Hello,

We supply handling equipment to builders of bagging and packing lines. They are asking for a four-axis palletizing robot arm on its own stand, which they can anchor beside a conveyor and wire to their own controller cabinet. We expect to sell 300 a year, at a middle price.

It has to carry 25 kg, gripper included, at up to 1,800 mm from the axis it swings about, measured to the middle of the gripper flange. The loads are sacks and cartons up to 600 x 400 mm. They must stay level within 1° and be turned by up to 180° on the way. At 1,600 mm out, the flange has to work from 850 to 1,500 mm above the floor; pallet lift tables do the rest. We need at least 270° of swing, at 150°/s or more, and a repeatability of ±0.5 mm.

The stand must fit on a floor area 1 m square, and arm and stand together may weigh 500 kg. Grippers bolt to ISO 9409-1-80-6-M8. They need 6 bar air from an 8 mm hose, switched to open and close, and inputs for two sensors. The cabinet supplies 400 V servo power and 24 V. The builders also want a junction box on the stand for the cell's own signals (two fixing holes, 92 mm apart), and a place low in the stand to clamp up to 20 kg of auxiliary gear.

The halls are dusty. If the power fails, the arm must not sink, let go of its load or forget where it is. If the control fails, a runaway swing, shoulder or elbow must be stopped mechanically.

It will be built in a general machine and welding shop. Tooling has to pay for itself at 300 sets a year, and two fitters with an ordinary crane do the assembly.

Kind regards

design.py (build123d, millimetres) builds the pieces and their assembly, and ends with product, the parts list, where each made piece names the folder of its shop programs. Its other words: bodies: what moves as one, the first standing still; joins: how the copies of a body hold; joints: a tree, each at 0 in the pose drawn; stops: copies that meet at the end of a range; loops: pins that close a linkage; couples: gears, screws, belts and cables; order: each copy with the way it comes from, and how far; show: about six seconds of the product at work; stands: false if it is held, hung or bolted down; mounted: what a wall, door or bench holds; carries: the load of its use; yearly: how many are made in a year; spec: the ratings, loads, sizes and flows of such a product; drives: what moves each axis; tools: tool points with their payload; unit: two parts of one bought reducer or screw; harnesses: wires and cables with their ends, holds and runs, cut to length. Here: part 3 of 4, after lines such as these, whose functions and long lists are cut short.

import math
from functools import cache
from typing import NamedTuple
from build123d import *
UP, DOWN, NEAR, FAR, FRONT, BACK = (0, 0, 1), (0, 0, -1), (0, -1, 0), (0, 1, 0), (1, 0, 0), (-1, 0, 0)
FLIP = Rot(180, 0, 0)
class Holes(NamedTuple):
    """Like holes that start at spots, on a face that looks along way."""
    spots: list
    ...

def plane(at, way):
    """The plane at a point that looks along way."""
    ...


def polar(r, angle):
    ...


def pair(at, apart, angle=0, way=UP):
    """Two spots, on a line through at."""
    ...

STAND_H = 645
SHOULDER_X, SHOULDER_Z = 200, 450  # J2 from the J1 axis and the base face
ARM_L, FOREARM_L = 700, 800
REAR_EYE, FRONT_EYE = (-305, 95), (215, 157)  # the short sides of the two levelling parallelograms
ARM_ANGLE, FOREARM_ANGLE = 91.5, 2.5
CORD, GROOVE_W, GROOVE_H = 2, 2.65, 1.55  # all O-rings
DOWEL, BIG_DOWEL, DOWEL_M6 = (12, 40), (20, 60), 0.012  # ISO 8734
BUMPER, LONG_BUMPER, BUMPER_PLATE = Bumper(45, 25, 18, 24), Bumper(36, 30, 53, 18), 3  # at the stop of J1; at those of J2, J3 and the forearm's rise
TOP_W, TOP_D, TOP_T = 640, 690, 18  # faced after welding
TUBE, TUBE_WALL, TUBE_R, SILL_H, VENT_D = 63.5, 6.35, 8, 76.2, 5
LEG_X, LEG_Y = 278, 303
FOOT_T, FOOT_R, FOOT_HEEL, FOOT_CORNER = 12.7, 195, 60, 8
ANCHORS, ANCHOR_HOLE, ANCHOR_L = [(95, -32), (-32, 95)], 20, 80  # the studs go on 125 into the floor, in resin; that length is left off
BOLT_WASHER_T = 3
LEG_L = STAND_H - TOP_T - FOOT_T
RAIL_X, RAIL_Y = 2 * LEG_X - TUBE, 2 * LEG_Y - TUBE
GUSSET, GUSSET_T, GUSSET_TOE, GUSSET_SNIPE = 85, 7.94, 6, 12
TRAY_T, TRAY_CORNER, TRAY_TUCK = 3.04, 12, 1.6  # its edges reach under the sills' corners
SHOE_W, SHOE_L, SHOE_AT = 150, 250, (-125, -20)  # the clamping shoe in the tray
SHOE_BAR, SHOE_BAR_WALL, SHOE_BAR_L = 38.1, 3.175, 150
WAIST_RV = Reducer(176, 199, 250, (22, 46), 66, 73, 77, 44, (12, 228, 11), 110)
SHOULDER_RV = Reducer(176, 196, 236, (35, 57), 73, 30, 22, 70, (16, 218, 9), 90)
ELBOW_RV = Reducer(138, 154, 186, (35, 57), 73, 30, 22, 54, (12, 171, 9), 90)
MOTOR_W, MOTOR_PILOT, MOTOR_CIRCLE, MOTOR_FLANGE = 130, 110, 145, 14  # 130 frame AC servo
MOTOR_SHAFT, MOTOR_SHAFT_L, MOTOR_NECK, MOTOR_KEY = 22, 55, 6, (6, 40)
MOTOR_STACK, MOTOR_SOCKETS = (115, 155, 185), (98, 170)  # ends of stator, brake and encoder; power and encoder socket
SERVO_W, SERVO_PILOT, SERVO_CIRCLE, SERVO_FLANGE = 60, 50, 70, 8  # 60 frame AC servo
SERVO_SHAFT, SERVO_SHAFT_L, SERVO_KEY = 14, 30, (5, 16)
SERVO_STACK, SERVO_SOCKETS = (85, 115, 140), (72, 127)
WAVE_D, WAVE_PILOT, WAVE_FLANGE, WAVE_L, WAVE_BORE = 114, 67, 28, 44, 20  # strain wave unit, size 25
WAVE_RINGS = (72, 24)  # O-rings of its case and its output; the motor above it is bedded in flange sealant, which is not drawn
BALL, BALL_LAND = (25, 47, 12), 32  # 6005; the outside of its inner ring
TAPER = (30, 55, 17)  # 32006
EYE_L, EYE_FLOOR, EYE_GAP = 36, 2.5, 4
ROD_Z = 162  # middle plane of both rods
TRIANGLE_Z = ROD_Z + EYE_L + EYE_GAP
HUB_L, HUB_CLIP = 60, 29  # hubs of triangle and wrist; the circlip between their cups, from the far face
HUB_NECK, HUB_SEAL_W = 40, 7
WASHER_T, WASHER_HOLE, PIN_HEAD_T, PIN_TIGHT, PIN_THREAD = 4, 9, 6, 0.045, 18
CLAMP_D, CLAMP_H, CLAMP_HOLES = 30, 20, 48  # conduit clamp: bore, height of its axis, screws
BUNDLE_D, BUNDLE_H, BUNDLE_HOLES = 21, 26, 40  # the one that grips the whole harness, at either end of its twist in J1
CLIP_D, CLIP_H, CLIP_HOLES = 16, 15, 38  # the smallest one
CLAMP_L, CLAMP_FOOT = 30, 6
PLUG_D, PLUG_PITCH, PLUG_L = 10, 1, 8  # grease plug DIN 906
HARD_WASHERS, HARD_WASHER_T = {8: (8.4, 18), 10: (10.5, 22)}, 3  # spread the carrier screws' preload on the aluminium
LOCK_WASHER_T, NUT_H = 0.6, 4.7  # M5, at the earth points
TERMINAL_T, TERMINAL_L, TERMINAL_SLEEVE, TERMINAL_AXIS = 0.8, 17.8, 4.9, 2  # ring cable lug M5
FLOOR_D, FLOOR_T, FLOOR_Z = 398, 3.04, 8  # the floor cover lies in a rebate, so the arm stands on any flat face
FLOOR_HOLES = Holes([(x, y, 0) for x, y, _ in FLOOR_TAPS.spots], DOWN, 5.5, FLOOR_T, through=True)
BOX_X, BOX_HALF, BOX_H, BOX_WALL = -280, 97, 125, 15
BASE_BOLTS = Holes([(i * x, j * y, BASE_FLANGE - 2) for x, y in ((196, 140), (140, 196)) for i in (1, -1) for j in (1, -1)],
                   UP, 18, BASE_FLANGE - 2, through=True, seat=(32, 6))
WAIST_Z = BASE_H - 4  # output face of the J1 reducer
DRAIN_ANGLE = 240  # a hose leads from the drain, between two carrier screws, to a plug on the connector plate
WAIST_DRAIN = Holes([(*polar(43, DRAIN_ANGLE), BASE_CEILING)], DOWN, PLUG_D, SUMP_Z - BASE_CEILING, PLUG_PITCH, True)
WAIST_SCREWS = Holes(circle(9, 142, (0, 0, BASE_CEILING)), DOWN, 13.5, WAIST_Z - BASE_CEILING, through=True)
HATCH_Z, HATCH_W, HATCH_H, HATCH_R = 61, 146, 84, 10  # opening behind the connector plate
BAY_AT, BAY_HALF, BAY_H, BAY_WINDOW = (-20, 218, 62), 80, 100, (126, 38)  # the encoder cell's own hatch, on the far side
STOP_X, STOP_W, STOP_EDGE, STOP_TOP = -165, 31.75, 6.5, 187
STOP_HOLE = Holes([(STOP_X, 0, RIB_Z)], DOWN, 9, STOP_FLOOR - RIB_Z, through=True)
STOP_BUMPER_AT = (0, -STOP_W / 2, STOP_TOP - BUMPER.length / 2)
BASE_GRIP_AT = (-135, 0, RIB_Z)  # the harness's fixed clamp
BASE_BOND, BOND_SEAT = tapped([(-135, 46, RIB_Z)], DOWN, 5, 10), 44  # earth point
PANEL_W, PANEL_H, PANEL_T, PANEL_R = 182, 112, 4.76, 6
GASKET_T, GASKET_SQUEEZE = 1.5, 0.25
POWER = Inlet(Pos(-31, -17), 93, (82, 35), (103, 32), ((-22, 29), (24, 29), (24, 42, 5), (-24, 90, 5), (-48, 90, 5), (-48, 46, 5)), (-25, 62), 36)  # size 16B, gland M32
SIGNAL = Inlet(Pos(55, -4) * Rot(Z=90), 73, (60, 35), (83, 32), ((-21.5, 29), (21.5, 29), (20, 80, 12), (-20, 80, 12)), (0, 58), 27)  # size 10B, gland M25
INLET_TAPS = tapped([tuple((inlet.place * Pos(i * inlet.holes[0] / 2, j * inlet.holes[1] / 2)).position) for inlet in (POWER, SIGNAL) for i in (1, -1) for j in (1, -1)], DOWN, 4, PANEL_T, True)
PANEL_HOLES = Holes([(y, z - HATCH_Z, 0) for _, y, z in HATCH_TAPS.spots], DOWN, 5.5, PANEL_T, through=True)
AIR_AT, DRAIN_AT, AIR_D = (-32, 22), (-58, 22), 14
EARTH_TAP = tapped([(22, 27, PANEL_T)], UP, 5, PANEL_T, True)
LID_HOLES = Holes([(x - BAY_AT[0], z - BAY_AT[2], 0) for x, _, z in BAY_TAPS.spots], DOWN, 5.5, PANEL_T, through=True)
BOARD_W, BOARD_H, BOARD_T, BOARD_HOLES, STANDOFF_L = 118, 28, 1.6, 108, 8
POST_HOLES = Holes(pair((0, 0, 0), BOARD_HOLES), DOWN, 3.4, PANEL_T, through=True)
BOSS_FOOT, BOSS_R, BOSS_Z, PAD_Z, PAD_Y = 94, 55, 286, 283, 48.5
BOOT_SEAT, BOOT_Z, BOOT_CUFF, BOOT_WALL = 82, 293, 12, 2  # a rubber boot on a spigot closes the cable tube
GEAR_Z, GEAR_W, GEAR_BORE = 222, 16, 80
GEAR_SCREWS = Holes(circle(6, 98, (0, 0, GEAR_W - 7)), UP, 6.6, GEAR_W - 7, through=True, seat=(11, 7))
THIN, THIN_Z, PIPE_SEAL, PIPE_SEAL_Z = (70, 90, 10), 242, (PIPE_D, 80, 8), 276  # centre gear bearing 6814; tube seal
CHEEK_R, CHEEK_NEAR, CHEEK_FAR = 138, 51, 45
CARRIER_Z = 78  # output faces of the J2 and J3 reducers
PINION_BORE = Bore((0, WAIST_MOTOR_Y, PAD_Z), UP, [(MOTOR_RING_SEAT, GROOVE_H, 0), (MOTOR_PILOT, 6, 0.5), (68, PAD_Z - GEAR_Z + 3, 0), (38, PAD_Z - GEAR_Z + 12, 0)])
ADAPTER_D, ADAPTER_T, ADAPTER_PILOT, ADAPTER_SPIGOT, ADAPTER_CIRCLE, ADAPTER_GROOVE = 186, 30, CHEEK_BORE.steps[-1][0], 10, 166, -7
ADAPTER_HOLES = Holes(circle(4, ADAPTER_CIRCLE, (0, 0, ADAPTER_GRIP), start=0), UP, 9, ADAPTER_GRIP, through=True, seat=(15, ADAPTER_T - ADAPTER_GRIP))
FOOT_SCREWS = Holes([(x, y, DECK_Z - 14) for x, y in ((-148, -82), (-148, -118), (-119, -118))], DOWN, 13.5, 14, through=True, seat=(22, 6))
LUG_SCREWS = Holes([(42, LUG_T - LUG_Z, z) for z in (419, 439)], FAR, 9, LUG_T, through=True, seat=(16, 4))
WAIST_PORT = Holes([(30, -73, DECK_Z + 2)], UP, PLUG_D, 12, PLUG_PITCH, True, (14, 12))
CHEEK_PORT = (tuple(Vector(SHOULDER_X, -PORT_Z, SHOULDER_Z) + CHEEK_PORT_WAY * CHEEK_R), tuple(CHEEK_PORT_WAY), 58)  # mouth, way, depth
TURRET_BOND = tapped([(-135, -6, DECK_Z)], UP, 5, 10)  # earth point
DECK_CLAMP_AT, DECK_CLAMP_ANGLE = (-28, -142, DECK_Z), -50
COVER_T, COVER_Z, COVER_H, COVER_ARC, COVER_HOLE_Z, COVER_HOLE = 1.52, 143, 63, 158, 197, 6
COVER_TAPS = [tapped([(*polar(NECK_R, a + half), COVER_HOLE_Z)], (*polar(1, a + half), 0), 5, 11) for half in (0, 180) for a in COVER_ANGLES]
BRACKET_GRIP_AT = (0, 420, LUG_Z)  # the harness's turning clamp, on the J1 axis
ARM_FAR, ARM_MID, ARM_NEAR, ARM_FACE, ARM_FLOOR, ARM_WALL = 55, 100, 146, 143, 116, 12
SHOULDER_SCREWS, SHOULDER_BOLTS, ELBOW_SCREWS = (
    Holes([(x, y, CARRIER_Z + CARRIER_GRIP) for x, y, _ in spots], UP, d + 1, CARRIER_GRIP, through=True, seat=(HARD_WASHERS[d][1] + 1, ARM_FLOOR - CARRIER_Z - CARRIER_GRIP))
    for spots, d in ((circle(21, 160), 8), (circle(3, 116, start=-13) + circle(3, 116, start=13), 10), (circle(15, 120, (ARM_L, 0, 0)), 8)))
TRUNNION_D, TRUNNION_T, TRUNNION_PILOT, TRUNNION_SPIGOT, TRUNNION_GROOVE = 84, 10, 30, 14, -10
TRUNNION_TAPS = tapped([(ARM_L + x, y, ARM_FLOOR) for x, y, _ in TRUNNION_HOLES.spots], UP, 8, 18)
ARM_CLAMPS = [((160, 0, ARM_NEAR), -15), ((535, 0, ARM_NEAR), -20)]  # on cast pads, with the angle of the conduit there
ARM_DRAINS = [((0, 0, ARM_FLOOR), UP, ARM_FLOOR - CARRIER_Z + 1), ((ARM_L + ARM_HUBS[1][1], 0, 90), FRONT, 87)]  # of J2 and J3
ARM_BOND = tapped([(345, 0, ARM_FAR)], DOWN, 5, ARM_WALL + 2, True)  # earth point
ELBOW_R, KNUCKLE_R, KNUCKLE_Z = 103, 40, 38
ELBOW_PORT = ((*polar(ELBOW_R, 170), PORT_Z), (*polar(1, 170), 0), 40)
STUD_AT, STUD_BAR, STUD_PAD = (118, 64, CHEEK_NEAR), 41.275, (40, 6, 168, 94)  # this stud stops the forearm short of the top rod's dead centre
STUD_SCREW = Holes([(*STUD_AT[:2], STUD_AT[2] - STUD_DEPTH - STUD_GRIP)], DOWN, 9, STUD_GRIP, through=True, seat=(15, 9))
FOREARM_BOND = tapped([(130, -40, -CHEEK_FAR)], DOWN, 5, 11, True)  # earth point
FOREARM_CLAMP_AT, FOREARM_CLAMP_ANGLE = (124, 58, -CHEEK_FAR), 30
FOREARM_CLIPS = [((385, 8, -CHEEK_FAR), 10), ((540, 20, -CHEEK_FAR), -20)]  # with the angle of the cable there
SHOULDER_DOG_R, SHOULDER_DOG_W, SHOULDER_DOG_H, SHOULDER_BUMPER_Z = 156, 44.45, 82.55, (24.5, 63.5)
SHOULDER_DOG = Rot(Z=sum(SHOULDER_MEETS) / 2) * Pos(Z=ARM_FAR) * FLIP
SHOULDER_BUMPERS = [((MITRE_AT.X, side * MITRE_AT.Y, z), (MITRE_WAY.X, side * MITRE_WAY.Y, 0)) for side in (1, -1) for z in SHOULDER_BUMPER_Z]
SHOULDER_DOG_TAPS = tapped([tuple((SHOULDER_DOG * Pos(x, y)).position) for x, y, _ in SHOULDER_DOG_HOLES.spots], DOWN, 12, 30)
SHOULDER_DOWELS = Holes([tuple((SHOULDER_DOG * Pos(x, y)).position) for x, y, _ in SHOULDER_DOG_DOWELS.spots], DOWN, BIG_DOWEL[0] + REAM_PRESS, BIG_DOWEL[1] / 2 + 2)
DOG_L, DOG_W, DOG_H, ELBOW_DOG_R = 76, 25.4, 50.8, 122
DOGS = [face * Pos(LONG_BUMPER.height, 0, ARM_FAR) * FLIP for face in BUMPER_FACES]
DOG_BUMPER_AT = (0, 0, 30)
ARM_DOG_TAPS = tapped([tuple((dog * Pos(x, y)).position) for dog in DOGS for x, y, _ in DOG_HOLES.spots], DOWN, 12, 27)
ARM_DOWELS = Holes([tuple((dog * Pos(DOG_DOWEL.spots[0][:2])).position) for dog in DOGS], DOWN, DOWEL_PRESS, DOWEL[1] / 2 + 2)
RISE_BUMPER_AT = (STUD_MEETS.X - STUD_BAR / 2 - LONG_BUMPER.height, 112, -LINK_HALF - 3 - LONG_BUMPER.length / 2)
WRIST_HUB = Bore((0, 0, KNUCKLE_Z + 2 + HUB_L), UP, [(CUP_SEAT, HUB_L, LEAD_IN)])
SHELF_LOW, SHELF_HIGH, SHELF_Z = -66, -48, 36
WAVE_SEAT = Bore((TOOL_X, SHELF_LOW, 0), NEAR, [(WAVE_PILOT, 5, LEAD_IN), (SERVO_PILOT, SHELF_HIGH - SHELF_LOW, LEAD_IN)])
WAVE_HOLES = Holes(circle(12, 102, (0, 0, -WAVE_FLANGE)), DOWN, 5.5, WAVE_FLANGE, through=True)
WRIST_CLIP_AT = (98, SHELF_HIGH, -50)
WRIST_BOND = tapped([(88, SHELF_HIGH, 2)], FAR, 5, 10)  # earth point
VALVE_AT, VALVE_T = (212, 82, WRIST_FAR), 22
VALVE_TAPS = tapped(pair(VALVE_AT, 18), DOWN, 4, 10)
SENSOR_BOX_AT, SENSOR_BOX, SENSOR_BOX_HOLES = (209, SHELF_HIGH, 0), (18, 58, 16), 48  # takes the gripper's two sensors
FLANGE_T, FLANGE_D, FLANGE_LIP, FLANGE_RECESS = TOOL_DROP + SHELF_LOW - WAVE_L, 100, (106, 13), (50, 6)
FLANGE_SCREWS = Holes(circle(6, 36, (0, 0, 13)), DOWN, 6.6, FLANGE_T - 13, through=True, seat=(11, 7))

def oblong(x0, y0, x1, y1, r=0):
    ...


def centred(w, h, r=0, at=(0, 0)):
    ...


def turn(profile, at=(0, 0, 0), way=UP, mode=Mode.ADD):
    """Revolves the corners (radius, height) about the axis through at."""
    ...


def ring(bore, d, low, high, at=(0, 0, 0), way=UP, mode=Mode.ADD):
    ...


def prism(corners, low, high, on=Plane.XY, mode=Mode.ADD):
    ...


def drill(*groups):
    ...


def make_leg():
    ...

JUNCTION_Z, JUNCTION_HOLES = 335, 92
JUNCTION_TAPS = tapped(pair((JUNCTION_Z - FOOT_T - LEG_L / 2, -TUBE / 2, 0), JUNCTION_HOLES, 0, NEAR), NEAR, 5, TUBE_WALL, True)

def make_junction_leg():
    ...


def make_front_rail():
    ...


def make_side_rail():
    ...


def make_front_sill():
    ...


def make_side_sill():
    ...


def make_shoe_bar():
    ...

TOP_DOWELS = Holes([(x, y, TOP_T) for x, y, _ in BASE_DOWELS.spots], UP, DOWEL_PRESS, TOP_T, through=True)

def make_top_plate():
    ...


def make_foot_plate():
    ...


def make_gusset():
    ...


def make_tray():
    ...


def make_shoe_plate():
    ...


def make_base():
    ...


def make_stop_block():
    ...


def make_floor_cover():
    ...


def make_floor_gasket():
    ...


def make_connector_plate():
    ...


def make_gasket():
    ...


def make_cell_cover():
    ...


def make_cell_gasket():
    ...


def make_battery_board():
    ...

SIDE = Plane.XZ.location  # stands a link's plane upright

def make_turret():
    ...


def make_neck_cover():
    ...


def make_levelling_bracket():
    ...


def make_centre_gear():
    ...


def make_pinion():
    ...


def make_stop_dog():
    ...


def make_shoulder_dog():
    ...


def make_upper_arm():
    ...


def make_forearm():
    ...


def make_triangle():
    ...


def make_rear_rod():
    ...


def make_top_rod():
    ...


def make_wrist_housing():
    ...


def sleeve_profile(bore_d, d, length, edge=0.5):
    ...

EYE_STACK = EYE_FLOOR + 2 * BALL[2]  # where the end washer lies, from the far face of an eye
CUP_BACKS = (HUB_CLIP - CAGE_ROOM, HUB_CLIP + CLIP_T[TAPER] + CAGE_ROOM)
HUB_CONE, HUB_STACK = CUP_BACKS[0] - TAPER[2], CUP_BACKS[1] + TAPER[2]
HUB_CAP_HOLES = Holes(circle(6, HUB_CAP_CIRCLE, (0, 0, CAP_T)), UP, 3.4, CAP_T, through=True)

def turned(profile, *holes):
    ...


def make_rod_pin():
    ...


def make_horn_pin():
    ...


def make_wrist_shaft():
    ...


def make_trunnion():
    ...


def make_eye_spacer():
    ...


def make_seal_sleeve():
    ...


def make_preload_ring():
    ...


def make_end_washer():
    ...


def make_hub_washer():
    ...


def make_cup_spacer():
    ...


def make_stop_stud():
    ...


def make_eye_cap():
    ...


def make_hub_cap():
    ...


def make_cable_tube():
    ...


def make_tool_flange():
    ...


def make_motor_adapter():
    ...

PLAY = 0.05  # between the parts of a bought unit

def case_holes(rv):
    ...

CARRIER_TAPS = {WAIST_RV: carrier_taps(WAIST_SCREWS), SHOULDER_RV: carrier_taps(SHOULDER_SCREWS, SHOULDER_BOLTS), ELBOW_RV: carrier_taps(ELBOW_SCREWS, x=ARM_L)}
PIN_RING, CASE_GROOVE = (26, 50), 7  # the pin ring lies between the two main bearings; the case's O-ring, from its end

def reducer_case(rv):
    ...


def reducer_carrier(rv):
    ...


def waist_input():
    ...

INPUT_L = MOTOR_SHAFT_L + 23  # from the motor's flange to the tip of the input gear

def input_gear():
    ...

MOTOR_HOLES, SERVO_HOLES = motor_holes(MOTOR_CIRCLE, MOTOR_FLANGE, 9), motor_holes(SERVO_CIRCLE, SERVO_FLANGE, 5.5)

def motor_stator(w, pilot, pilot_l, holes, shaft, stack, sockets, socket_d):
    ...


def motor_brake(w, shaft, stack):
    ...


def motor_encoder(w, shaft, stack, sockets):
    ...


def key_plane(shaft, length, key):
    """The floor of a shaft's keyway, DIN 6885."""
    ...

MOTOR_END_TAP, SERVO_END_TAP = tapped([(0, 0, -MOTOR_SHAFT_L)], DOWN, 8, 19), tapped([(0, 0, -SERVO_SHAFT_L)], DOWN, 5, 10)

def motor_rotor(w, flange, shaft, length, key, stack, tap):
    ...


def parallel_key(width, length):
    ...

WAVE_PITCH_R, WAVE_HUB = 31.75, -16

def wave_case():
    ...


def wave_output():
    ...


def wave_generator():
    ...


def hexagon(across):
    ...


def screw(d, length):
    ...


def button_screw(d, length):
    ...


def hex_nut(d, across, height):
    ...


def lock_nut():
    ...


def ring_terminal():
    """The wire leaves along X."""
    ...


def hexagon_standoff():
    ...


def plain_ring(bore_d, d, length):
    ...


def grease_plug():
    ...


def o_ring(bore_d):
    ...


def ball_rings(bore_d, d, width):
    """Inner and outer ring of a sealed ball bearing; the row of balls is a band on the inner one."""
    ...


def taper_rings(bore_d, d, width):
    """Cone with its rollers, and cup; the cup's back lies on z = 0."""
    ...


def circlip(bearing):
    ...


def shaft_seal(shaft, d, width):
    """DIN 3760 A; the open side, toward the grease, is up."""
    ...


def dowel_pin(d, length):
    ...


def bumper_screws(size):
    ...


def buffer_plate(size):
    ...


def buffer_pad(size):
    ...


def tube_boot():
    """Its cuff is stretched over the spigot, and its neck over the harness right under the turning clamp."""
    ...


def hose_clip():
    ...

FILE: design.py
def conduit_clamp(d, height, holes):
    """The conduit runs along Y."""
    with BuildPart() as clamp:
        half, body, top = holes / 2 + 6, d / 2 + 4, height + d / 2 + 4
        prism([(-half, 0), (half, 0), (half, CLAMP_FOOT), (body, CLAMP_FOOT), (body, top, body), (-body, top, body), (-body, CLAMP_FOOT), (-half, CLAMP_FOOT)], -CLAMP_L / 2, CLAMP_L / 2, Plane.XZ)
        ring(0, d, -CLAMP_L, CLAMP_L, (0, 0, height), FAR, Mode.SUBTRACT)
        drill(Holes(pair((0, 0, CLAMP_FOOT), holes), UP, 5.5, CLAMP_FOOT, through=True))
    return clamp.part


INLET_FLANGE, INLET_W, INLET_H, INSERT_H, GLAND_L = 4, 43, 29, 22, 28


def inlet_housing(inlet):
    mouth = inlet.cut[0]
    with BuildPart() as housing:
        prism(centred(inlet.holes[0] + 11, INLET_W + 0.5, 5), -INLET_FLANGE, 0)
        prism(centred(inlet.length, INLET_W, 4), -INLET_H, -INLET_FLANGE)
        prism(centred(mouth - 4, 33, 2), 0, INSERT_H)
        prism(centred(mouth, 34, 2), -INLET_H, 12 - INLET_H, mode=Mode.SUBTRACT)
        prism(centred(mouth + 1.4, 20), 6 - INLET_H, 12 - INLET_H, mode=Mode.SUBTRACT)  # the catches
        drill(Holes([(x, y, 0) for x, y, _ in centred(*inlet.holes)], UP, 4.5, INLET_FLANGE, through=True))
    return housing.part


def inlet_hood(inlet):
    half = inlet.cut[0] / 2
    with BuildPart() as hood:
        prism([(y, -out, *r) for y, out, *r in inlet.hood], -inlet.length / 2, inlet.length / 2, Plane.YZ)
        prism(centred(2 * half - 0.2, 33.8, 2), -INLET_H, 11 - INLET_H)
        prism([(-half - 0.5, 6.1 - INLET_H), (half + 0.5, 6.1 - INLET_H), (half - 1, 11 - INLET_H), (1 - half, 11 - INLET_H)], -9, 9, Plane.XZ)
    return hood.part


def hood_gland(inlet):
    r = inlet.gland_flats / 2 - 1
    with BuildPart() as gland:
        prism(hexagon(inlet.gland_flats), 0, 8)
        turn([(0, 8), (r, 8), (r, GLAND_L, 5), (0, GLAND_L)])
    return gland.part


AIR_OUT, AIR_IN = 14, 20
DRAIN_PORT = Holes([(0, 0, -AIR_OUT)], DOWN, PLUG_D, PLUG_L + 2, PLUG_PITCH)


def air_bulkhead():
    with BuildPart() as fitting:
        prism(hexagon(17), -5, 0)
        ring(0, AIR_D, -AIR_OUT, AIR_IN)
        ring(0, 8, -AIR_OUT, AIR_IN, mode=Mode.SUBTRACT)
    return fitting.part


def drain_bulkhead():
    with BuildPart() as fitting:
        prism(hexagon(17), -AIR_OUT, 0)
        ring(0, AIR_D, 0, AIR_IN)
        ring(0, 8, -AIR_OUT, AIR_IN, mode=Mode.SUBTRACT)
        drill(DRAIN_PORT)
    return fitting.part


VALVE_L, VALVE_HALF, VALVE_COIL = 70, 13, (55, -37, -VALVE_T / 2)
AIR_PORT, AIR_PITCH, AIR_THREAD = 9.73, 0.907, 6  # G1/8
VALVE_PORTS = [Holes([(x, way[1] * VALVE_HALF, -VALVE_T / 2)], way, AIR_PORT, 8, AIR_PITCH)
               for x, way in ((45, FAR), (22, NEAR), (4, NEAR), (27, FAR), (63, FAR))]  # supply, two outlets, two exhausts
AIR_ELBOW_MOUTH = (23.5, 0, 15)


def valve_body():
    with BuildPart() as valve:
        prism(oblong(-15, -VALVE_HALF, VALVE_L, VALVE_HALF, 2), -VALVE_T, 0)
        drill(Holes([(x - VALVE_AT[0], 0, 0) for x, _, _ in VALVE_TAPS.spots], UP, 4.5, VALVE_T, through=True))
        for port in VALVE_PORTS:
            ring(0, port.d, -port.depth, 0, port.spots[0], port.way, Mode.SUBTRACT)
    return valve.part


def valve_coil():
    with BuildPart() as coil:
        prism(oblong(VALVE_L - 38, VALVE_COIL[1], VALVE_L, -VALVE_HALF, 3), -VALVE_T, 0)
    return coil.part


def push_in_elbow(thread):
    reach, _, height = AIR_ELBOW_MOUTH
    with BuildPart() as elbow:
        turn([(0, -AIR_THREAD), (thread / 2, -AIR_THREAD), (thread / 2, 5), (8, 5), (8, height + 8, 3), (0, height + 8)])
        prism(hexagon(13), 0, 5)
        ring(0, 15, 0, reach, (0, 0, height), FRONT)
        ring(0, 5.6, -AIR_THREAD, height + 3, mode=Mode.SUBTRACT)
        turn([(0, 0), (2.5, 0), (2.5, 5), (4, 5), (4, reach), (0, reach)], (0, 0, height), FRONT, Mode.SUBTRACT)
    return elbow.part


def air_outlet():
    """Takes the gripper's 8 mm tube."""
    with BuildPart() as fitting:
        prism(hexagon(14), 0, 5)
        turn([(0, -AIR_THREAD), (AIR_PORT / 2, -AIR_THREAD), (AIR_PORT / 2, 0), (6.9, 0), (6.9, 18.5), (6, 18.5), (6, 21), (0, 21)])
        turn([(0, -AIR_THREAD), (3, -AIR_THREAD), (3, 2.5), (4, 2.5), (4, 21), (0, 21)], mode=Mode.SUBTRACT)
    return fitting.part


def silencer():
    with BuildPart() as part:
        prism(hexagon(13), 0, 4)
        turn([(0, -AIR_THREAD), (AIR_PORT / 2, -AIR_THREAD), (AIR_PORT / 2, 0), (5.5, 0), (5.5, 7, 2), (0, 7)])
        ring(0, 6, -AIR_THREAD, 4, mode=Mode.SUBTRACT)
    return part.part


SENSOR_BOX_SCREWS = Holes(pair((0, 0, 5), SENSOR_BOX_HOLES, 90), UP, 4.5, 5, through=True)
M8_SOCKET = (8, 6)


def sensor_box():
    w, length, h = SENSOR_BOX
    with BuildPart() as box:
        prism(centred(w, length, 4), 0, SENSOR_BOX_SCREWS.depth)
        prism(centred(w, length - 20, 2), 0, h)
        for at, way in (((0, 0, h), UP), *(((w / 2, y, h / 2), FRONT) for y in (-9, 9))):
            ring(0, M8_SOCKET[0], 0, M8_SOCKET[1], at, way)
        drill(SENSOR_BOX_SCREWS)
    return box.part


JUNCTION_W, JUNCTION_T, JUNCTION_GLAND = 76, 44, 20
JUNCTION_GLANDS = [((-JUNCTION_W / 2, -22, 22), BACK), *(((JUNCTION_W / 2, y, 22), FRONT) for y in (26, 2, -22)), ((22, 8, JUNCTION_T), UP), ((-JUNCTION_W / 2, 14, 22), BACK)]  # the last is blanked
JUNCTION_LID, JUNCTION_SCREWS = 10, 60


def junction_box():
    with BuildPart() as box:
        seam = JUNCTION_T - JUNCTION_LID
        prism(centred(JUNCTION_W, JUNCTION_W, 7), 0, seam - 1)
        prism(centred(JUNCTION_W - 2, JUNCTION_W - 2, 6), seam - 1, seam)
        prism(centred(JUNCTION_W, JUNCTION_W, 7), seam, JUNCTION_T)
        for x, y, _ in centred(JUNCTION_SCREWS, JUNCTION_SCREWS):
            turn([(0, 0), (3.5, 0), (3.5, 2.5, 1.5), (0, 2.5)], (x, y, JUNCTION_T))
        prism(centred(24, JUNCTION_HOLES + 14, 6), 0, CLAMP_FOOT)
        for at, way in JUNCTION_GLANDS:
            turn([(0, 0), (9, 0), (9, JUNCTION_GLAND, 3), (0, JUNCTION_GLAND)], at, way)
        drill(Holes(pair((0, 0, CLAMP_FOOT), JUNCTION_HOLES, 90), UP, 5.5, CLAMP_FOOT, through=True))
    return box.part



BASE = Pos(0, 0, STAND_H)
SHOULDER = BASE * SIDE * Pos(SHOULDER_X, SHOULDER_Z)
ARM = SHOULDER * Rot(Z=ARM_ANGLE)
ELBOW = SHOULDER * Pos(*polar(ARM_L, ARM_ANGLE))
FOREARM = ELBOW * Rot(Z=FOREARM_ANGLE)
HAND = ELBOW * Pos(*polar(FOREARM_L, FOREARM_ANGLE))
WAVE = HAND * plane(WAVE_SEAT.at, FAR).location
SERVO = WAVE * Pos(Z=SHELF_HIGH - SHELF_LOW)
TOOL = WAVE * Pos(Z=-WAVE_L - FLANGE_T)
VALVE = HAND * Pos(VALVE_AT)
FITTINGS = [VALVE * plane(port.spots[0], port.way).location * Rot(Z=90) for port in VALVE_PORTS]
PANEL = BASE * plane((BOX_X - GASKET_T + GASKET_SQUEEZE - PANEL_T, 0, HATCH_Z), FRONT).location
INLETS = {inlet: PANEL * inlet.place for inlet in (POWER, SIGNAL)}
GLANDS = {inlet: frame * plane((-inlet.length / 2, inlet.gland_at[0], -inlet.gland_at[1]), BACK).location for inlet, frame in INLETS.items()}
LID = BASE * plane(BAY_AT, NEAR).location * Pos(Z=GASKET_SQUEEZE - GASKET_T - PANEL_T)
BOARD = LID * Pos(Z=PANEL_T + STANDOFF_L)
SENSORS = HAND * plane(SENSOR_BOX_AT, FAR).location
STOP = BASE * Pos(STOP_X, 0)
BUMPERS = [STOP * Rot(Z=half) * plane(STOP_BUMPER_AT, NEAR).location * Rot(Z=90) for half in (0, 180)]
LONG_BUMPERS = [place * Rot(Z=90) for place in (*(ARM * SHOULDER_DOG * plane(*seat).location for seat in SHOULDER_BUMPERS), ELBOW * Pos(Z=TRIANGLE_Z) * plane(RISE_BUMPER_AT, FRONT).location,
                                                *(ARM * dog * plane(DOG_BUMPER_AT, BACK).location for dog in DOGS))]
FLOOR = BASE * Pos(Z=FLOOR_Z - GASKET_T + GASKET_SQUEEZE - FLOOR_T)
DRAIN = BASE * Pos(WAIST_DRAIN.spots[0]) * Rot(Z=DRAIN_ANGLE) * FLIP
PORTS = [*(link * plane(port.spots[0], port.way).location for link, port in ((BASE, WAIST_PORT), (PANEL * Pos(*DRAIN_AT), DRAIN_PORT))),
         *(link * plane(at, way).location * Pos(Z=-1) for link, (at, way, _) in ((BASE, CHEEK_PORT), (FOREARM, ELBOW_PORT), *((ARM, drain) for drain in ARM_DRAINS)))]
JUNCTION = plane((-LEG_X, LEG_Y - TUBE / 2, JUNCTION_Z), NEAR).location
CASES = [BASE * Pos(Z=WAIST_Z), SHOULDER * Pos(Z=CARRIER_Z) * FLIP, FOREARM * Pos(Z=CARRIER_Z) * FLIP]
CARRIERS = [CASES[0], ARM * Pos(Z=CARRIER_Z) * FLIP, ARM * Pos(ARM_L, 0, CARRIER_Z) * FLIP]
ADAPTERS = [link * Pos(Z=-CHEEK_FAR) * FLIP for link in (SHOULDER, FOREARM)]
MOTORS = [BASE * Pos(PINION_BORE.at) * Rot(Z=180), ADAPTERS[0] * Pos(Z=ADAPTER_T) * Rot(Z=-90), ADAPTERS[1] * Pos(Z=ADAPTER_T)]
EYES = [link * Pos(*eye, z - EYE_L / 2) for link, eye, z in ((SHOULDER, REAR_EYE, ROD_Z), (HAND, FRONT_EYE, ROD_Z), (ELBOW, REAR_EYE, TRIANGLE_Z), (ELBOW, FRONT_EYE, TRIANGLE_Z))]
HUBS = [ELBOW * Pos(Z=TRIANGLE_Z + EYE_L / 2 - HUB_L), HAND * Pos(Z=WRIST_HUB.at[2] - HUB_L)]
GRIPS = [BASE * Pos(BASE_GRIP_AT) * Rot(Z=90) * FLIP, BASE * SIDE * Pos(BRACKET_GRIP_AT) * Rot(Y=180)]
CLAMPS = [BASE * Pos(DECK_CLAMP_AT) * Rot(Z=DECK_CLAMP_ANGLE - 90),
          *(ARM * Pos(at) * Rot(Z=angle - 90) for at, angle in ARM_CLAMPS), FOREARM * Pos(FOREARM_CLAMP_AT) * Rot(Z=FOREARM_CLAMP_ANGLE) * FLIP]
CLIPS = [*(FOREARM * Pos(at) * Rot(Z=angle + 90) * FLIP for at, angle in FOREARM_CLIPS), HAND * plane(WRIST_CLIP_AT, FAR).location * Rot(Z=-90)]
EARTH = PANEL * Pos(EARTH_TAP.spots[0])
BONDS = [link * plane(tap.spots[0], tap.way).location * Rot(Z=angle)
         for link, tap, angle in ((BASE, BASE_BOND, -60), (BASE, TURRET_BOND, 0), (ARM, ARM_BOND, 180), (FOREARM, FOREARM_BOND, -60), (HAND, WRIST_BOND, 20))]
TERMINALS = [place * Pos(Z=LOCK_WASHER_T) for place in (*BONDS, EARTH * Rot(Z=180))]
CORNERS = [Pos(i * LEG_X, j * LEG_Y) * Rot(Z=90 * k) for k, (i, j) in enumerate(((1, 1), (-1, 1), (-1, -1), (1, -1)))]
LEGS = [Pos(corner.position) * Pos(Z=FOOT_T + LEG_L / 2) * Rot(Z=180 * (corner.position.X > 0)) * Rot(Y=-90) for corner in CORNERS]
SIDES = [(Rot(Z=90 * k) * Pos(0, -(LEG_Y, LEG_X)[k % 2]), (RAIL_X, RAIL_Y)[k % 2]) for k in range(4)]  # front, right, back, left
SILL_TOP, RAIL_LOW = FOOT_T + SILL_H, STAND_H - TOP_T - TUBE
GUSSETS = [side * Rot(Z=end) * Pos(-length / 2, 0, z) * Rot(X=tilt) * Pos(Z=-GUSSET_T / 2) for side, length in SIDES for z, tilt in ((SILL_TOP, 90), (RAIL_LOW, -90)) for end in (0, 180)]
SHOE = Pos(*SHOE_AT, FOOT_T + TRAY_T)
SHOE_GUSSETS = [SHOE * Pos(10 - SHOE_W / 2, y, GUSSET_T) * Rot(X=90) * Pos(Z=-GUSSET_T / 2) for y in (-105, 105)]


def over(frame, holes, grip=0):
    """The places of the screws for these holes, their heads grip above the spots."""
    return [frame * plane(spot, holes.way).location * Pos(Z=grip) for spot in holes.spots]


def point(frame, *at):
    return [round(v, 3) for v in (frame * Pos(*at)).position]


def heading(frame, way):
    return [round(v, 5) for v in (frame * Pos(way)).position - frame.position]


if __name__ == "__main__":
    foot, leg, gusset, cover, adapter = make_foot_plate(), make_leg(), make_gusset(), make_neck_cover(), make_motor_adapter()
    front_rail, side_rail, front_sill, side_sill = make_front_rail(), make_side_rail(), make_front_sill(), make_side_sill()
    rod_pin, horn_pin, eye_spacer, end_washer, eye_cap = make_rod_pin(), make_horn_pin(), make_eye_spacer(), make_end_washer(), make_eye_cap()
    preload_ring, cup_spacer, hub_washer, hub_cap, stop_dog = make_preload_ring(), make_cup_spacer(), make_hub_washer(), make_hub_cap(), make_stop_dog()
    stator = motor_stator(MOTOR_W, MOTOR_PILOT, 5, MOTOR_HOLES, MOTOR_SHAFT, MOTOR_STACK, MOTOR_SOCKETS, 22)
    rotor = motor_rotor(MOTOR_W, MOTOR_FLANGE, MOTOR_SHAFT, MOTOR_SHAFT_L, MOTOR_KEY, MOTOR_STACK, MOTOR_END_TAP)
    brake, encoder, key = motor_brake(MOTOR_W, MOTOR_SHAFT, MOTOR_STACK), motor_encoder(MOTOR_W, MOTOR_SHAFT, MOTOR_STACK, MOTOR_SOCKETS), parallel_key(*MOTOR_KEY)
    ball_inner, ball_outer = plain_ring(BALL[0], BALL_LAND, BALL[2]), turned(sleeve_profile(BALL_LAND + 2 * PLAY, BALL[1], BALL[2], 0.3))
    (thin_inner, thin_outer), (cone, cup) = ball_rings(*THIN), taper_rings(*TAPER)
    eye_clip, hub_clip, hub_seal, plug = circlip(BALL), circlip(TAPER), shaft_seal(HUB_NECK, TAPER[1], HUB_SEAL_W), grease_plug()
    grip, clamp, clip = conduit_clamp(BUNDLE_D, BUNDLE_H, BUNDLE_HOLES), conduit_clamp(CLAMP_D, CLAMP_H, CLAMP_HOLES), conduit_clamp(CLIP_D, CLIP_H, CLIP_HOLES)
    backing, pad, long_backing, long_pad = buffer_plate(BUMPER), buffer_pad(BUMPER), buffer_plate(LONG_BUMPER), buffer_pad(LONG_BUMPER)
    dowel, big_dowel, hard_washers = dowel_pin(*DOWEL), dowel_pin(*BIG_DOWEL), {d: plain_ring(*size, HARD_WASHER_T) for d, size in HARD_WASHERS.items()}
    anchor, bolt_washer, anchor_nut, standoff = turned(oblong(0, -ANCHOR_L, 8, 0)), plain_ring(17, 30, BOLT_WASHER_T), hex_nut(16, 24, 14.8), hexagon_standoff()
    anchors = [corner * Pos(*at) for corner in CORNERS for at in ANCHORS]
    terminal, lock_washer, outlet, muffler, bulkhead_nut = ring_terminal(), plain_ring(5.3, 10, LOCK_WASHER_T), air_outlet(), silencer(), hex_nut(AIR_D, 17, 4)
    ball_places = [eye * Pos(Z=EYE_FLOOR + k * BALL[2]) for eye in EYES for k in (0, 1)]
    taper_places = [place for hub in HUBS for place in (hub * Pos(Z=CUP_BACKS[0]) * FLIP, hub * Pos(Z=CUP_BACKS[1]))]
    pinion = MOTORS[0] * Pos(Z=GEAR_Z - PAD_Z)
    clamp_screws = [place * Pos(spot) for places, apart in ((GRIPS, BUNDLE_HOLES), (CLAMPS, CLAMP_HOLES), (CLIPS, CLIP_HOLES)) for place in places for spot in pair((0, 0, CLAMP_FOOT), apart)]

    assembly = Compound(children=[
        *[corner * foot for corner in CORNERS],  # Foot plate
        *[LEGS[k] * leg for k in (0, 2, 3)],  # Leg
        LEGS[1] * make_junction_leg(),  # Junction leg-1
        *[side * Pos(Z=FOOT_T + SILL_H / 2) * front_sill for side, _ in SIDES[::2]],  # Front sill
        *[side * Pos(Z=FOOT_T + SILL_H / 2) * side_sill for side, _ in SIDES[1::2]],  # Side sill
        *[side * Pos(Z=RAIL_LOW + TUBE / 2) * front_rail for side, _ in SIDES[::2]],  # Front rail
        *[side * Pos(Z=RAIL_LOW + TUBE / 2) * side_rail for side, _ in SIDES[1::2]],  # Side rail
        *[place * gusset for place in GUSSETS + SHOE_GUSSETS],  # Gusset
        Pos(Z=STAND_H - TOP_T) * make_top_plate(),  # Top plate-1
        *[Pos(x, y, STAND_H - TOP_T) * dowel for x, y, _ in TOP_DOWELS.spots],  # Base dowel
        Pos(Z=FOOT_T) * make_tray(),  # Tray-1
        SHOE * make_shoe_plate(),  # Shoe plate-1
        SHOE * Pos(Z=GUSSET_T + SHOE_BAR / 2) * Rot(Z=90) * make_shoe_bar(),  # Shoe bar-1
        *[place * Pos(Z=ANCHOR_L) * anchor for place in anchors],  # Anchor stud
        *[place * Pos(Z=FOOT_T) * bolt_washer for place in anchors],  # Anchor washer
        *[place * Pos(Z=FOOT_T + BOLT_WASHER_T) * anchor_nut for place in anchors],  # Anchor nut
        JUNCTION * junction_box(),  # Junction box-1
        *[place * screw(5, 12) for place in over(LEGS[1], JUNCTION_TAPS, CLAMP_FOOT)],  # Junction screw

        BASE * make_base(),  # Base-1
        *[place * bolt_washer for place in over(BASE, BASE_BOLTS)],  # Base washer
        *[place * screw(16, 45) for place in over(BASE, BASE_BOLTS, BOLT_WASHER_T)],  # Base bolt
        BASE * make_cable_tube(),  # Cable tube-1
        STOP * make_stop_block(),  # Stop block-1
        over(BASE, STOP_HOLE)[0] * screw(8, 25),  # Stop screw-1
        *[place * backing for place in BUMPERS],  # Buffer plate
        *[place * pad for place in BUMPERS],  # Buffer pad
        *[place * button_screw(5, 10) for bumper in BUMPERS for place in over(bumper, bumper_screws(BUMPER))],  # Buffer screw
        *[place * long_backing for place in LONG_BUMPERS],  # Long buffer plate
        *[place * long_pad for place in LONG_BUMPERS],  # Long buffer pad
        *[place * button_screw(5, 10) for bumper in LONG_BUMPERS for place in over(bumper, bumper_screws(LONG_BUMPER))],  # Long buffer screw
        FLOOR * Pos(Z=FLOOR_T) * make_floor_gasket(),  # Floor gasket-1
        FLOOR * make_floor_cover(),  # Floor cover-1

        *[place * button_screw(5, 12) for place in over(FLOOR, FLOOR_HOLES)],  # Floor screw
        PANEL * Pos(Z=PANEL_T) * make_gasket(),  # Gasket-1
        PANEL * make_connector_plate(),  # Connector plate-1
        *[place * screw(5, 14) for place in over(PANEL, PANEL_HOLES)],  # Plate screw
        INLETS[POWER] * inlet_housing(POWER),  # Inlet housing-1
        INLETS[SIGNAL] * inlet_housing(SIGNAL),  # Signal housing-1
        *[place * screw(4, 8) for place in over(PANEL, INLET_TAPS, INLET_FLANGE)],  # Inlet screw
        INLETS[POWER] * inlet_hood(POWER),  # Supply hood-1
        INLETS[SIGNAL] * inlet_hood(SIGNAL),  # Signal hood-1
        GLANDS[POWER] * hood_gland(POWER),  # Supply gland-1
        GLANDS[SIGNAL] * hood_gland(SIGNAL),  # Signal gland-1
        PANEL * Pos(*AIR_AT) * air_bulkhead(),  # Air bulkhead-1
        PANEL * Pos(*DRAIN_AT) * drain_bulkhead(),  # Drain bulkhead-1
        *[PANEL * Pos(*at, PANEL_T) * bulkhead_nut for at in (AIR_AT, DRAIN_AT)],  # Bulkhead nut
        DRAIN * push_in_elbow(PLUG_D),  # Drain elbow-1
        EARTH * Pos(Z=-PANEL_T) * FLIP * screw(5, 16),  # Earth stud-1
        *[place * lock_washer for place in (*BONDS, EARTH)],  # Earth lock washer
        *[place * terminal for place in TERMINALS],  # Earth terminal
        TERMINALS[-1] * Pos(Z=TERMINAL_T) * lock_nut(),  # Earth nut-1
        *[place * Pos(Z=TERMINAL_T) * screw(5, 10) for place in TERMINALS[:-1]],  # Earth screw
        LID * Pos(Z=PANEL_T) * make_cell_gasket(),  # Cell gasket-1
        LID * make_cell_cover(),  # Cell cover-1
        *[place * screw(5, 14) for place in over(LID, LID_HOLES)],  # Cell cover screw
        *[LID * Pos(x, y, PANEL_T) * standoff for x, y, _ in POST_HOLES.spots],  # Standoff
        *[place * screw(3, 8) for place in over(LID, POST_HOLES)],  # Standoff screw
        BOARD * make_battery_board(),  # Battery board-1
        *[BOARD * Pos(spot) * screw(3, 5) for spot in pair((0, 0, BOARD_T), BOARD_HOLES)],  # Board screw

        CASES[0] * reducer_case(WAIST_RV),  # Waist reducer case-1
        CARRIERS[0] * reducer_carrier(WAIST_RV),  # Waist reducer carrier-1
        CASES[0] * waist_input(),  # Waist reducer input-1
        CASES[0] * Pos(Z=WAIST_RV.length - CASE_GROOVE) * o_ring(WAIST_RV.body_d - 2 * CORD),  # Waist case ring-1
        CARRIERS[0] * Pos(Z=GROOVE_H / 2) * o_ring(WAIST_RV.ring_d),  # Waist face ring-1
        *[place * screw(10, 40) for place in over(CASES[0], case_holes(WAIST_RV))],  # Waist case screw
        *[place * screw(12, 35) for place in over(BASE, WAIST_SCREWS)],  # Waist carrier screw
        BASE * Pos(Z=GEAR_Z) * make_centre_gear(),  # Centre gear-1
        *[place * screw(6, 16) for place in over(BASE * Pos(Z=GEAR_Z), GEAR_SCREWS)],  # Gear screw
        BASE * Pos(Z=THIN_Z) * thin_inner,  # Gear bearing inner-1
        BASE * Pos(Z=THIN_Z) * thin_outer,  # Gear bearing outer-1
        BASE * Pos(Z=PIPE_SEAL_Z + PIPE_SEAL[2]) * FLIP * shaft_seal(*PIPE_SEAL),  # Tube seal-1
        pinion * make_pinion(),  # Pinion-1
        pinion * FLIP * Pos(Z=WASHER_T) * button_screw(8, 25),  # Pinion screw-1
        BASE * make_turret(),  # Turret-1
        *[BASE * Pos(Z=COVER_Z) * Rot(Z=half) * cover for half in (0, 180)],  # Neck cover
        *[place * button_screw(5, 10) for taps in COVER_TAPS for place in over(BASE, taps, COVER_T)],  # Cover screw
        BASE * SIDE * make_levelling_bracket(),  # Levelling bracket-1
        *[place * screw(12, 35) for place in over(BASE, FOOT_SCREWS)],  # Bracket foot screw
        *[place * screw(8, 45) for place in over(BASE, LUG_SCREWS)],  # Bracket lug screw
        BASE * tube_boot(),  # Tube boot-1
        BASE * Pos(Z=BOOT_Z + BOOT_CUFF / 2) * hose_clip(),  # Boot clip-1
        *[place * plug for place in PORTS],  # Grease plug

        *[motor * stator for motor in MOTORS],  # Motor stator
        *[motor * rotor for motor in MOTORS],  # Motor rotor
        *[motor * brake for motor in MOTORS],  # Motor brake
        *[motor * encoder for motor in MOTORS],  # Motor encoder
        *[motor * key_plane(MOTOR_SHAFT, MOTOR_SHAFT_L, MOTOR_KEY).location * key for motor in MOTORS],  # Motor key
        *[motor * Pos(Z=-GROOVE_H / 2) * o_ring(MOTOR_PILOT) for motor in MOTORS],  # Motor ring
        *[place * screw(8, 25) for motor in MOTORS for place in over(motor, MOTOR_HOLES)],  # Motor screw
        *[place * adapter for place in ADAPTERS],  # Motor adapter
        *[place * Pos(Z=ADAPTER_GROOVE + GROOVE_W / 2) * o_ring(ADAPTER_PILOT - 2 * CORD) for place in ADAPTERS],  # Adapter ring
        *[place * screw(8, 25) for each in ADAPTERS for place in over(each, ADAPTER_HOLES)],  # Adapter screw
        *[motor * FLIP * Pos(Z=INPUT_L) * screw(8, 40) for motor in MOTORS[1:]],  # Input gear screw
        *[carrier * Pos(Z=GROOVE_H / 2) * o_ring(SHOULDER_RV.ring_d) for carrier in CARRIERS[1:]],  # Arm face ring

        CASES[1] * reducer_case(SHOULDER_RV),  # Shoulder reducer case-1
        CARRIERS[1] * reducer_carrier(SHOULDER_RV),  # Shoulder reducer carrier-1
        MOTORS[1] * input_gear(),  # Shoulder reducer input-1
        CASES[1] * Pos(Z=SHOULDER_RV.length - CASE_GROOVE) * o_ring(SHOULDER_RV.body_d - 2 * CORD),  # Shoulder case ring-1
        *[place * screw(8, 35) for place in over(CASES[1], case_holes(SHOULDER_RV))],  # Shoulder case screw
        ARM * make_upper_arm(),  # Upper arm-1
        *[place * hard_washers[8] for place in over(ARM, SHOULDER_SCREWS) + over(ARM, ELBOW_SCREWS)],  # Carrier washer
        *[place * hard_washers[10] for place in over(ARM, SHOULDER_BOLTS)],  # Carrier bolt washer
        *[place * screw(8, 45) for place in over(ARM, SHOULDER_SCREWS, HARD_WASHER_T)],  # Shoulder carrier screw
        *[place * screw(10, 45) for place in over(ARM, SHOULDER_BOLTS, HARD_WASHER_T)],  # Shoulder carrier bolt
        *[ARM * dog * stop_dog for dog in DOGS],  # Stop dog
        *[place * dowel for place in over(ARM, ARM_DOWELS, -DOWEL[1] / 2)],  # Dog dowel
        *[place * screw(12, 75) for place in over(ARM, ARM_DOG_TAPS, DOG_H)],  # Dog screw
        ARM * SHOULDER_DOG * make_shoulder_dog(),  # Shoulder dog-1
        *[place * big_dowel for place in over(ARM, SHOULDER_DOWELS, -BIG_DOWEL[1] / 2)],  # Shoulder dog dowel
        *[place * screw(12, 110) for place in over(ARM, SHOULDER_DOG_TAPS, SHOULDER_DOG_H)],  # Shoulder dog screw

        CASES[2] * reducer_case(ELBOW_RV),  # Elbow reducer case-1
        CARRIERS[2] * reducer_carrier(ELBOW_RV),  # Elbow reducer carrier-1
        MOTORS[2] * input_gear(),  # Elbow reducer input-1
        CASES[2] * Pos(Z=ELBOW_RV.length - CASE_GROOVE) * o_ring(ELBOW_RV.body_d - 2 * CORD),  # Elbow case ring-1
        *[place * screw(8, 40) for place in over(CASES[2], case_holes(ELBOW_RV))],  # Elbow case screw
        *[place * screw(8, 45) for place in over(ARM, ELBOW_SCREWS, HARD_WASHER_T)],  # Elbow carrier screw
        FOREARM * make_forearm(),  # Forearm-1
        FOREARM * Pos(STUD_AT) * make_stop_stud(),  # Stop stud-1
        over(FOREARM, STUD_SCREW)[0] * screw(8, 25),  # Stud screw-1

        ARM * Pos(ARM_L, 0, ARM_FLOOR) * make_trunnion(),  # Trunnion-1
        ARM * Pos(ARM_L, 0, ARM_FLOOR + TRUNNION_GROOVE + GROOVE_W / 2) * o_ring(TRUNNION_PILOT - 2 * CORD),  # Trunnion ring-1
        *[place * screw(8, 25) for place in over(ARM, TRUNNION_TAPS, TRUNNION_T)],  # Trunnion screw
        ELBOW * Pos(Z=TRIANGLE_Z) * make_triangle(),  # Triangle-1
        SHOULDER * Pos(*REAR_EYE, ROD_Z) * Rot(Z=ARM_ANGLE) * make_rear_rod(),  # Rear rod-1
        ELBOW * Pos(*FRONT_EYE, ROD_Z) * Rot(Z=FOREARM_ANGLE) * make_top_rod(),  # Top rod-1
        *[eye * Pos(Z=-EYE_GAP) * horn_pin for eye in EYES[:2]],  # Horn pin
        *[eye * Pos(Z=-EYE_GAP) * rod_pin for eye in EYES[2:]],  # Rod pin
        *[eye * Pos(Z=-EYE_GAP) * eye_spacer for eye in EYES],  # Eye spacer
        *[place * ball_inner for place in ball_places],  # Eye bearing inner
        *[place * ball_outer for place in ball_places],  # Eye bearing outer
        *[eye * Pos(Z=EYE_STACK) * eye_clip for eye in EYES],  # Eye circlip
        *[place * end_washer for place in [*(eye * Pos(Z=EYE_STACK) for eye in EYES), pinion * FLIP]],  # End washer
        *[eye * Pos(Z=EYE_STACK + WASHER_T) * button_screw(8, 20) for eye in EYES],  # Eye screw
        *[eye * Pos(Z=EYE_L) * eye_cap for eye in EYES],  # Eye cap
        *[place * cone for place in taper_places],  # Hub bearing cone
        *[place * cup for place in taper_places],  # Hub bearing cup
        *[hub * Pos(Z=HUB_CLIP) * hub_clip for hub in HUBS],  # Hub circlip
        *[place * FLIP * cup_spacer for place in taper_places],  # Cup spacer
        *[hub * Pos(Z=CUP_BACKS[0]) * preload_ring for hub in HUBS],  # Preload ring
        *[hub * Pos(Z=HUB_CONE - HUB_SEAL_W - 1) * hub_seal for hub in HUBS],  # Hub seal
        *[hub * Pos(Z=HUB_STACK) * hub_washer for hub in HUBS],  # Hub washer
        *[hub * Pos(Z=HUB_STACK + WASHER_T) * button_screw(8, 20) for hub in HUBS],  # Hub screw
        *[hub * Pos(Z=HUB_L) * hub_cap for hub in HUBS],  # Hub cap
        *[place * button_screw(3, 8) for hub in HUBS for place in over(hub * Pos(Z=HUB_L), HUB_CAP_HOLES)],  # Cap screw

        HAND * Pos(Z=KNUCKLE_Z) * make_wrist_shaft(),  # Wrist shaft-1
        HAND * Pos(Z=KNUCKLE_Z) * make_seal_sleeve(),  # Seal sleeve-1
        HAND * make_wrist_housing(),  # Wrist housing-1
        SERVO * motor_stator(SERVO_W, SERVO_PILOT, 3, SERVO_HOLES, SERVO_SHAFT, SERVO_STACK, SERVO_SOCKETS, 18),  # Wrist motor stator-1
        SERVO * motor_rotor(SERVO_W, SERVO_FLANGE, SERVO_SHAFT, SERVO_SHAFT_L, SERVO_KEY, SERVO_STACK, SERVO_END_TAP),  # Wrist motor rotor-1
        SERVO * motor_brake(SERVO_W, SERVO_SHAFT, SERVO_STACK),  # Wrist motor brake-1
        SERVO * motor_encoder(SERVO_W, SERVO_SHAFT, SERVO_STACK, SERVO_SOCKETS),  # Wrist motor encoder-1
        SERVO * key_plane(SERVO_SHAFT, SERVO_SHAFT_L, SERVO_KEY).location * parallel_key(*SERVO_KEY),  # Wrist motor key-1
        *[place * screw(5, 16) for place in over(SERVO, SERVO_HOLES)],  # Wrist motor screw
        WAVE * wave_case(),  # Wrist reducer case-1
        WAVE * wave_output(),  # Wrist reducer flexspline-1
        WAVE * wave_generator(),  # Wrist reducer wave generator-1
        WAVE * Pos(Z=WAVE_HUB) * FLIP * screw(5, 12),  # Wave generator screw-1
        *[place * screw(5, 40) for place in over(WAVE, WAVE_HOLES)],  # Wrist case screw
        WAVE * Pos(Z=-GROOVE_H / 2) * o_ring(WAVE_RINGS[0]),  # Wrist case ring-1
        WAVE * Pos(Z=GROOVE_H / 2 - WAVE_L) * o_ring(WAVE_RINGS[1]),  # Flange ring-1
        TOOL * make_tool_flange(),  # Tool flange-1
        *[place * screw(6, 25) for place in over(TOOL, FLANGE_SCREWS)],  # Flange screw
        VALVE * valve_body(),  # Tool valve-1
        VALVE * valve_coil(),  # Tool valve coil-1
        FITTINGS[0] * push_in_elbow(AIR_PORT),  # Air elbow-1
        *[place * outlet for place in FITTINGS[1:3]],  # Air outlet
        *[place * muffler for place in FITTINGS[3:]],  # Silencer
        *[place * screw(4, 30) for place in over(HAND, VALVE_TAPS, VALVE_T)],  # Valve screw
        SENSORS * sensor_box(),  # Sensor box-1
        *[place * screw(4, 12) for place in over(SENSORS, SENSOR_BOX_SCREWS)],  # Sensor box screw

        *[place * grip for place in GRIPS],  # Bundle clamp
        *[place * clamp for place in CLAMPS],  # Conduit clamp
        *[place * clip for place in CLIPS],  # Conduit clip
        *[place * screw(5, 16) for place in clamp_screws],  # Clamp screw
    ])


# ---- The product

ORANGE, BLACK, GREY = "#f53d12 paint", "#18181a paint", "#9c9a94 paint"
IRON, ALLOY, ACETAL = "cast iron", "aluminium A356", "acetal (POM)"  # the foundry stress-relieves the iron and brings the A356 to T6
STEEL, CARBON_STEEL, SHAFT_STEEL, GEAR_STEEL = "mild steel S235", "steel C45", "alloy steel 42CrMo4", "case-hardening steel 16MnCr5"
WAIST_RATIO, SHOULDER_RATIO, ELBOW_RATIO, WAVE_RATIO = 36.75, 121, 141, 50
SERVO_EXTRAS = "shaft seal, winding thermistor and 17-bit absolute encoder"
MOTOR = f"AC servo motor 130 frame, 2 kW at 2000 rpm, 400 V 5.5 A, 9.55 N m, 28.6 N m peak, 3000 rpm at most, with 24 V brake of 13.7 N m, {SERVO_EXTRAS}"
WRIST_MOTOR = f"AC servo motor 60 frame, 400 W at 3000 rpm, 400 V 1.6 A, 1.27 N m, 3.8 N m peak, with 24 V brake of 1.3 N m, {SERVO_EXTRAS}"
WRIST_REDUCER = f"strain wave reducer unit 25 with crossed roller bearing, {WAVE_RATIO} to 1, 39 N m"
TOOL_VALVE = "pneumatic solenoid valve 5/2, G1/8, 24 V DC 1 W, two coils on one M8 socket, bistable"
SUPPLY_HOOD = "heavy-duty hood size 16B, side entry, with crimp insert EEE 40 + PE, 500 V 16 A, and EMC gland M32 for 14 to 21 mm"
SIGNAL_HOOD = "heavy-duty hood size 10B, side entry, with crimp insert DD 42 + PE, 250 V 10 A, and EMC gland M25 for 10 to 17 mm"
BUFFER = "polyurethane bumper {} x {} x {}, 92 Shore A, on a steel plate with two M5 holes"
DOWEL_PIN = "hardened dowel pin {} m6 x {}, steel, ISO 8734"


def copies(name, first, last=None):
    """Name-1 to Name-first, or Name-first to Name-last."""
    return [f"{name}-{k}" for k in (range(first, last + 1) if last else range(1, first + 1))]


def each(k, *names):
    return [f"{name}-{k}" for name in names]


def threads(*groups):
    return [{"male": False, "d": holes.d, "pitch": holes.pitch, "from": list(spot), "to": list(Vector(spot) - Vector(holes.way) * holes.depth)} for holes in groups for spot in holes.spots]


def male(d, pitch, low, high):
    return [{"male": True, "d": d, "pitch": pitch, "from": [0, 0, low], "to": [0, 0, high]}]


def made(material, finish, *names):
    return {name: {"folder": name.lower().replace(" ", "_"), "material": material, "finish": finish} for name in names}


def bought(name, material, finish, grams, **more):
    return {"bought": name, "material": material, "finish": finish, "grams": grams, **more}


def standard(finish, sizes):
    return {name: {"bought": size, "finish": finish} for name, size in sizes.items()}


def reducer_pieces(joint, rv, name, grams, *input_taps):
    return {f"{joint} reducer case": bought(name, "alloy steel", "blackened steel", grams[0]),
            f"{joint} reducer carrier": bought(name, "alloy steel", "ground steel", grams[1], threads=threads(*CARRIER_TAPS[rv])),
            f"{joint} reducer input": bought(name, "alloy steel", "ground steel", grams[2], threads=threads(*input_taps)),
            f"{joint} case ring": {"bought": f"ORING {rv.body_d - 2 * CORD}x{CORD}", "material": "rubber NBR"}}


def put(names, way=None, travel=60):
    names = [names] if isinstance(names, str) else names
    return {"put": names, "from": list(way), "travel": travel} if way else {"put": names}


def group(name, way, travel, *steps):
    return [{"group": name, "steps": list(steps)}, put(f"@{name}", way, travel)]


def motor_case(k):
    return each(k, "Motor stator", "Motor brake", "Motor encoder")


def motor_fixed(k):
    return [*motor_case(k), f"Motor ring-{k}", *copies("Motor screw", 4 * k - 3, 4 * k)]


def adapter_set(k):
    return [*each(k, "Motor adapter", "Adapter ring"), *copies("Adapter screw", 4 * k - 3, 4 * k)]


CLAMP_NAMES = [*copies("Bundle clamp", len(GRIPS)), *copies("Conduit clamp", len(CLAMPS)), *copies("Conduit clip", len(CLIPS))]


def clamp_set(k):
    """The k-th hold of the harness from the base, with its screws."""
    return [CLAMP_NAMES[k - 1], *copies("Clamp screw", 2 * k - 1, 2 * k)]


BUMPER_KINDS = {"Buffer": BUMPERS, "Long buffer": LONG_BUMPERS}


def bumper_set(k, kind="Buffer"):
    return [*each(k, f"{kind} plate", f"{kind} pad"), *copies(f"{kind} screw", 2 * k - 1, 2 * k)]


def dog_set(k):
    return [*each(k, "Stop dog", "Dog dowel"), *copies("Dog screw", 2 * k - 1, 2 * k), *bumper_set(k + 5, "Long buffer")]


def bond_set(k):
    return each(k, "Earth lock washer", "Earth terminal", "Earth screw")


PINS = [*copies("Horn pin", 2), *copies("Rod pin", 2)]
PIN_SEATS = ["Levelling bracket-1", "Wrist housing-1", "Rear rod-1", "Top rod-1"]
EYE_SEATS = ["Rear rod-1", "Top rod-1", "Triangle-1", "Triangle-1"]
HUB_SEATS, HUB_SHAFTS = ["Triangle-1", "Wrist housing-1"], ["Trunnion-1", "Wrist shaft-1"]
SHOULDER_WASHERS = copies("Carrier washer", len(SHOULDER_SCREWS.spots)) + copies("Carrier bolt washer", len(SHOULDER_BOLTS.spots))
ELBOW_WASHERS = copies("Carrier washer", len(SHOULDER_SCREWS.spots) + 1, len(SHOULDER_SCREWS.spots + ELBOW_SCREWS.spots))


def eye_inside(k):
    return [PINS[k - 1], *each(k, "Eye spacer", "End washer", "Eye screw"), *copies("Eye bearing inner", 2 * k - 1, 2 * k)]


def eye_outside(k):
    return [*each(k, "Eye circlip", "Eye cap"), *copies("Eye bearing outer", 2 * k - 1, 2 * k)]


def hub_inside(k):
    return [HUB_SHAFTS[k - 1], *each(k, "Preload ring", "Hub washer", "Hub screw"), *copies("Hub bearing cone", 2 * k - 1, 2 * k)]


def hub_outside(k):
    return [f"Hub seal-{k}", *copies("Hub bearing cup", 2 * k - 1, 2 * k), *copies("Cup spacer", 2 * k - 1, 2 * k), *each(k, "Hub circlip", "Hub cap"), *copies("Cap screw", 6 * k - 5, 6 * k)]


def fit_eye(k):
    return [*(put(each(n, "Eye bearing inner", "Eye bearing outer"), NEAR) for n in (2 * k - 1, 2 * k)), put(f"Eye circlip-{k}", NEAR)]


def fit_hub(k):
    return [put(f"Hub circlip-{k}", NEAR), put(f"Cup spacer-{2 * k - 1}", FAR), put(each(2 * k - 1, "Hub bearing cone", "Hub bearing cup"), FAR), put(f"Hub seal-{k}", FAR),
            put(f"Cup spacer-{2 * k}", NEAR), put(f"Hub bearing cup-{2 * k}", NEAR)]


def close_hub(k):
    """Once the hub is on its shaft, which centres the ring."""
    return [put(name, NEAR) for name in (f"Preload ring-{k}", f"Hub bearing cone-{2 * k}", *each(k, "Hub washer", "Hub screw"))]


def fit_bumper(k, kind="Buffer"):
    way = heading(BUMPER_KINDS[kind][k - 1], UP)
    return [put(bumper_set(k, kind)[:2], way, 30), put(bumper_set(k, kind)[2:], way, 70)]


def fit_clamp(k):
    way = heading((GRIPS + CLAMPS + CLIPS)[k - 1], UP)
    return [put(clamp_set(k)[0], way, 40), put(clamp_set(k)[1:], way, 30)]


def fit_bond(k):
    return [put(name, heading(BONDS[k - 1], UP), 30) for name in bond_set(k)]


def fit_plug(k):
    return put(f"Grease plug-{k}", heading(PORTS[k - 1], UP), 30)


def fit_motor(k, way, *more):
    out = [-v for v in way]
    return [*group(f"motor {k}", way, 120, put([*motor_case(k), f"Motor rotor-{k}"]), put(f"Motor ring-{k}", out), put(f"Motor key-{k}", heading(MOTORS[k - 1], FRONT), 80), *more),
            put(copies("Motor screw", 4 * k - 3, 4 * k), way, 220)]


def fit_drive(k, joint, rv):
    """Reducer, adapter and motor of the shoulder or the elbow."""
    return [*group(f"{joint} reducer", NEAR, 150, put(each(1, f"{joint} reducer case", f"{joint} reducer carrier", f"{joint} reducer input")),
                   put(f"{joint} case ring-1", FAR, 90), put(f"Arm face ring-{k - 1}", NEAR)),
            put(copies(f"{joint} case screw", rv.screws[0]), NEAR, 90),
            *group(f"{joint} adapter", FAR, 60, put(f"Motor adapter-{k - 1}"), put(f"Adapter ring-{k - 1}", NEAR)), put(adapter_set(k - 1)[2:], FAR),
            *fit_motor(k, FAR), put(f"Input gear screw-{k - 1}", NEAR, 130), fit_plug(k + 1)]


LEG_NAMES = ["Leg-2", "Leg-3", "Leg-1", "Junction leg-1"]  # each side runs from its leg to the next
SILLS, RAILS = ([f"{kind} {member}-{k}" for k in (1, 2) for kind in ("Front", "Side")] for member in ("sill", "rail"))
WELDS = [*((f"Foot plate-{(k + 2) % 4 + 1}", leg) for k, leg in enumerate(LEG_NAMES)), *((rail, "Top plate-1") for rail in RAILS), *((sill, "Tray-1") for sill in SILLS),  # MAG fillet welds
         *((LEG_NAMES[(k + end) % 4], members[k]) for members in (SILLS, RAILS) for k in range(4) for end in (0, 1)),
         *((f"Gusset-{4 * k + 2 * high + end + 1}", other) for k in range(4) for high, members in enumerate((SILLS, RAILS)) for end in (0, 1) for other in (members[k], LEG_NAMES[(k + end) % 4])),
         *(("Shoe plate-1", other) for other in ("Tray-1", "Shoe bar-1", "Gusset-17", "Gusset-18"))]
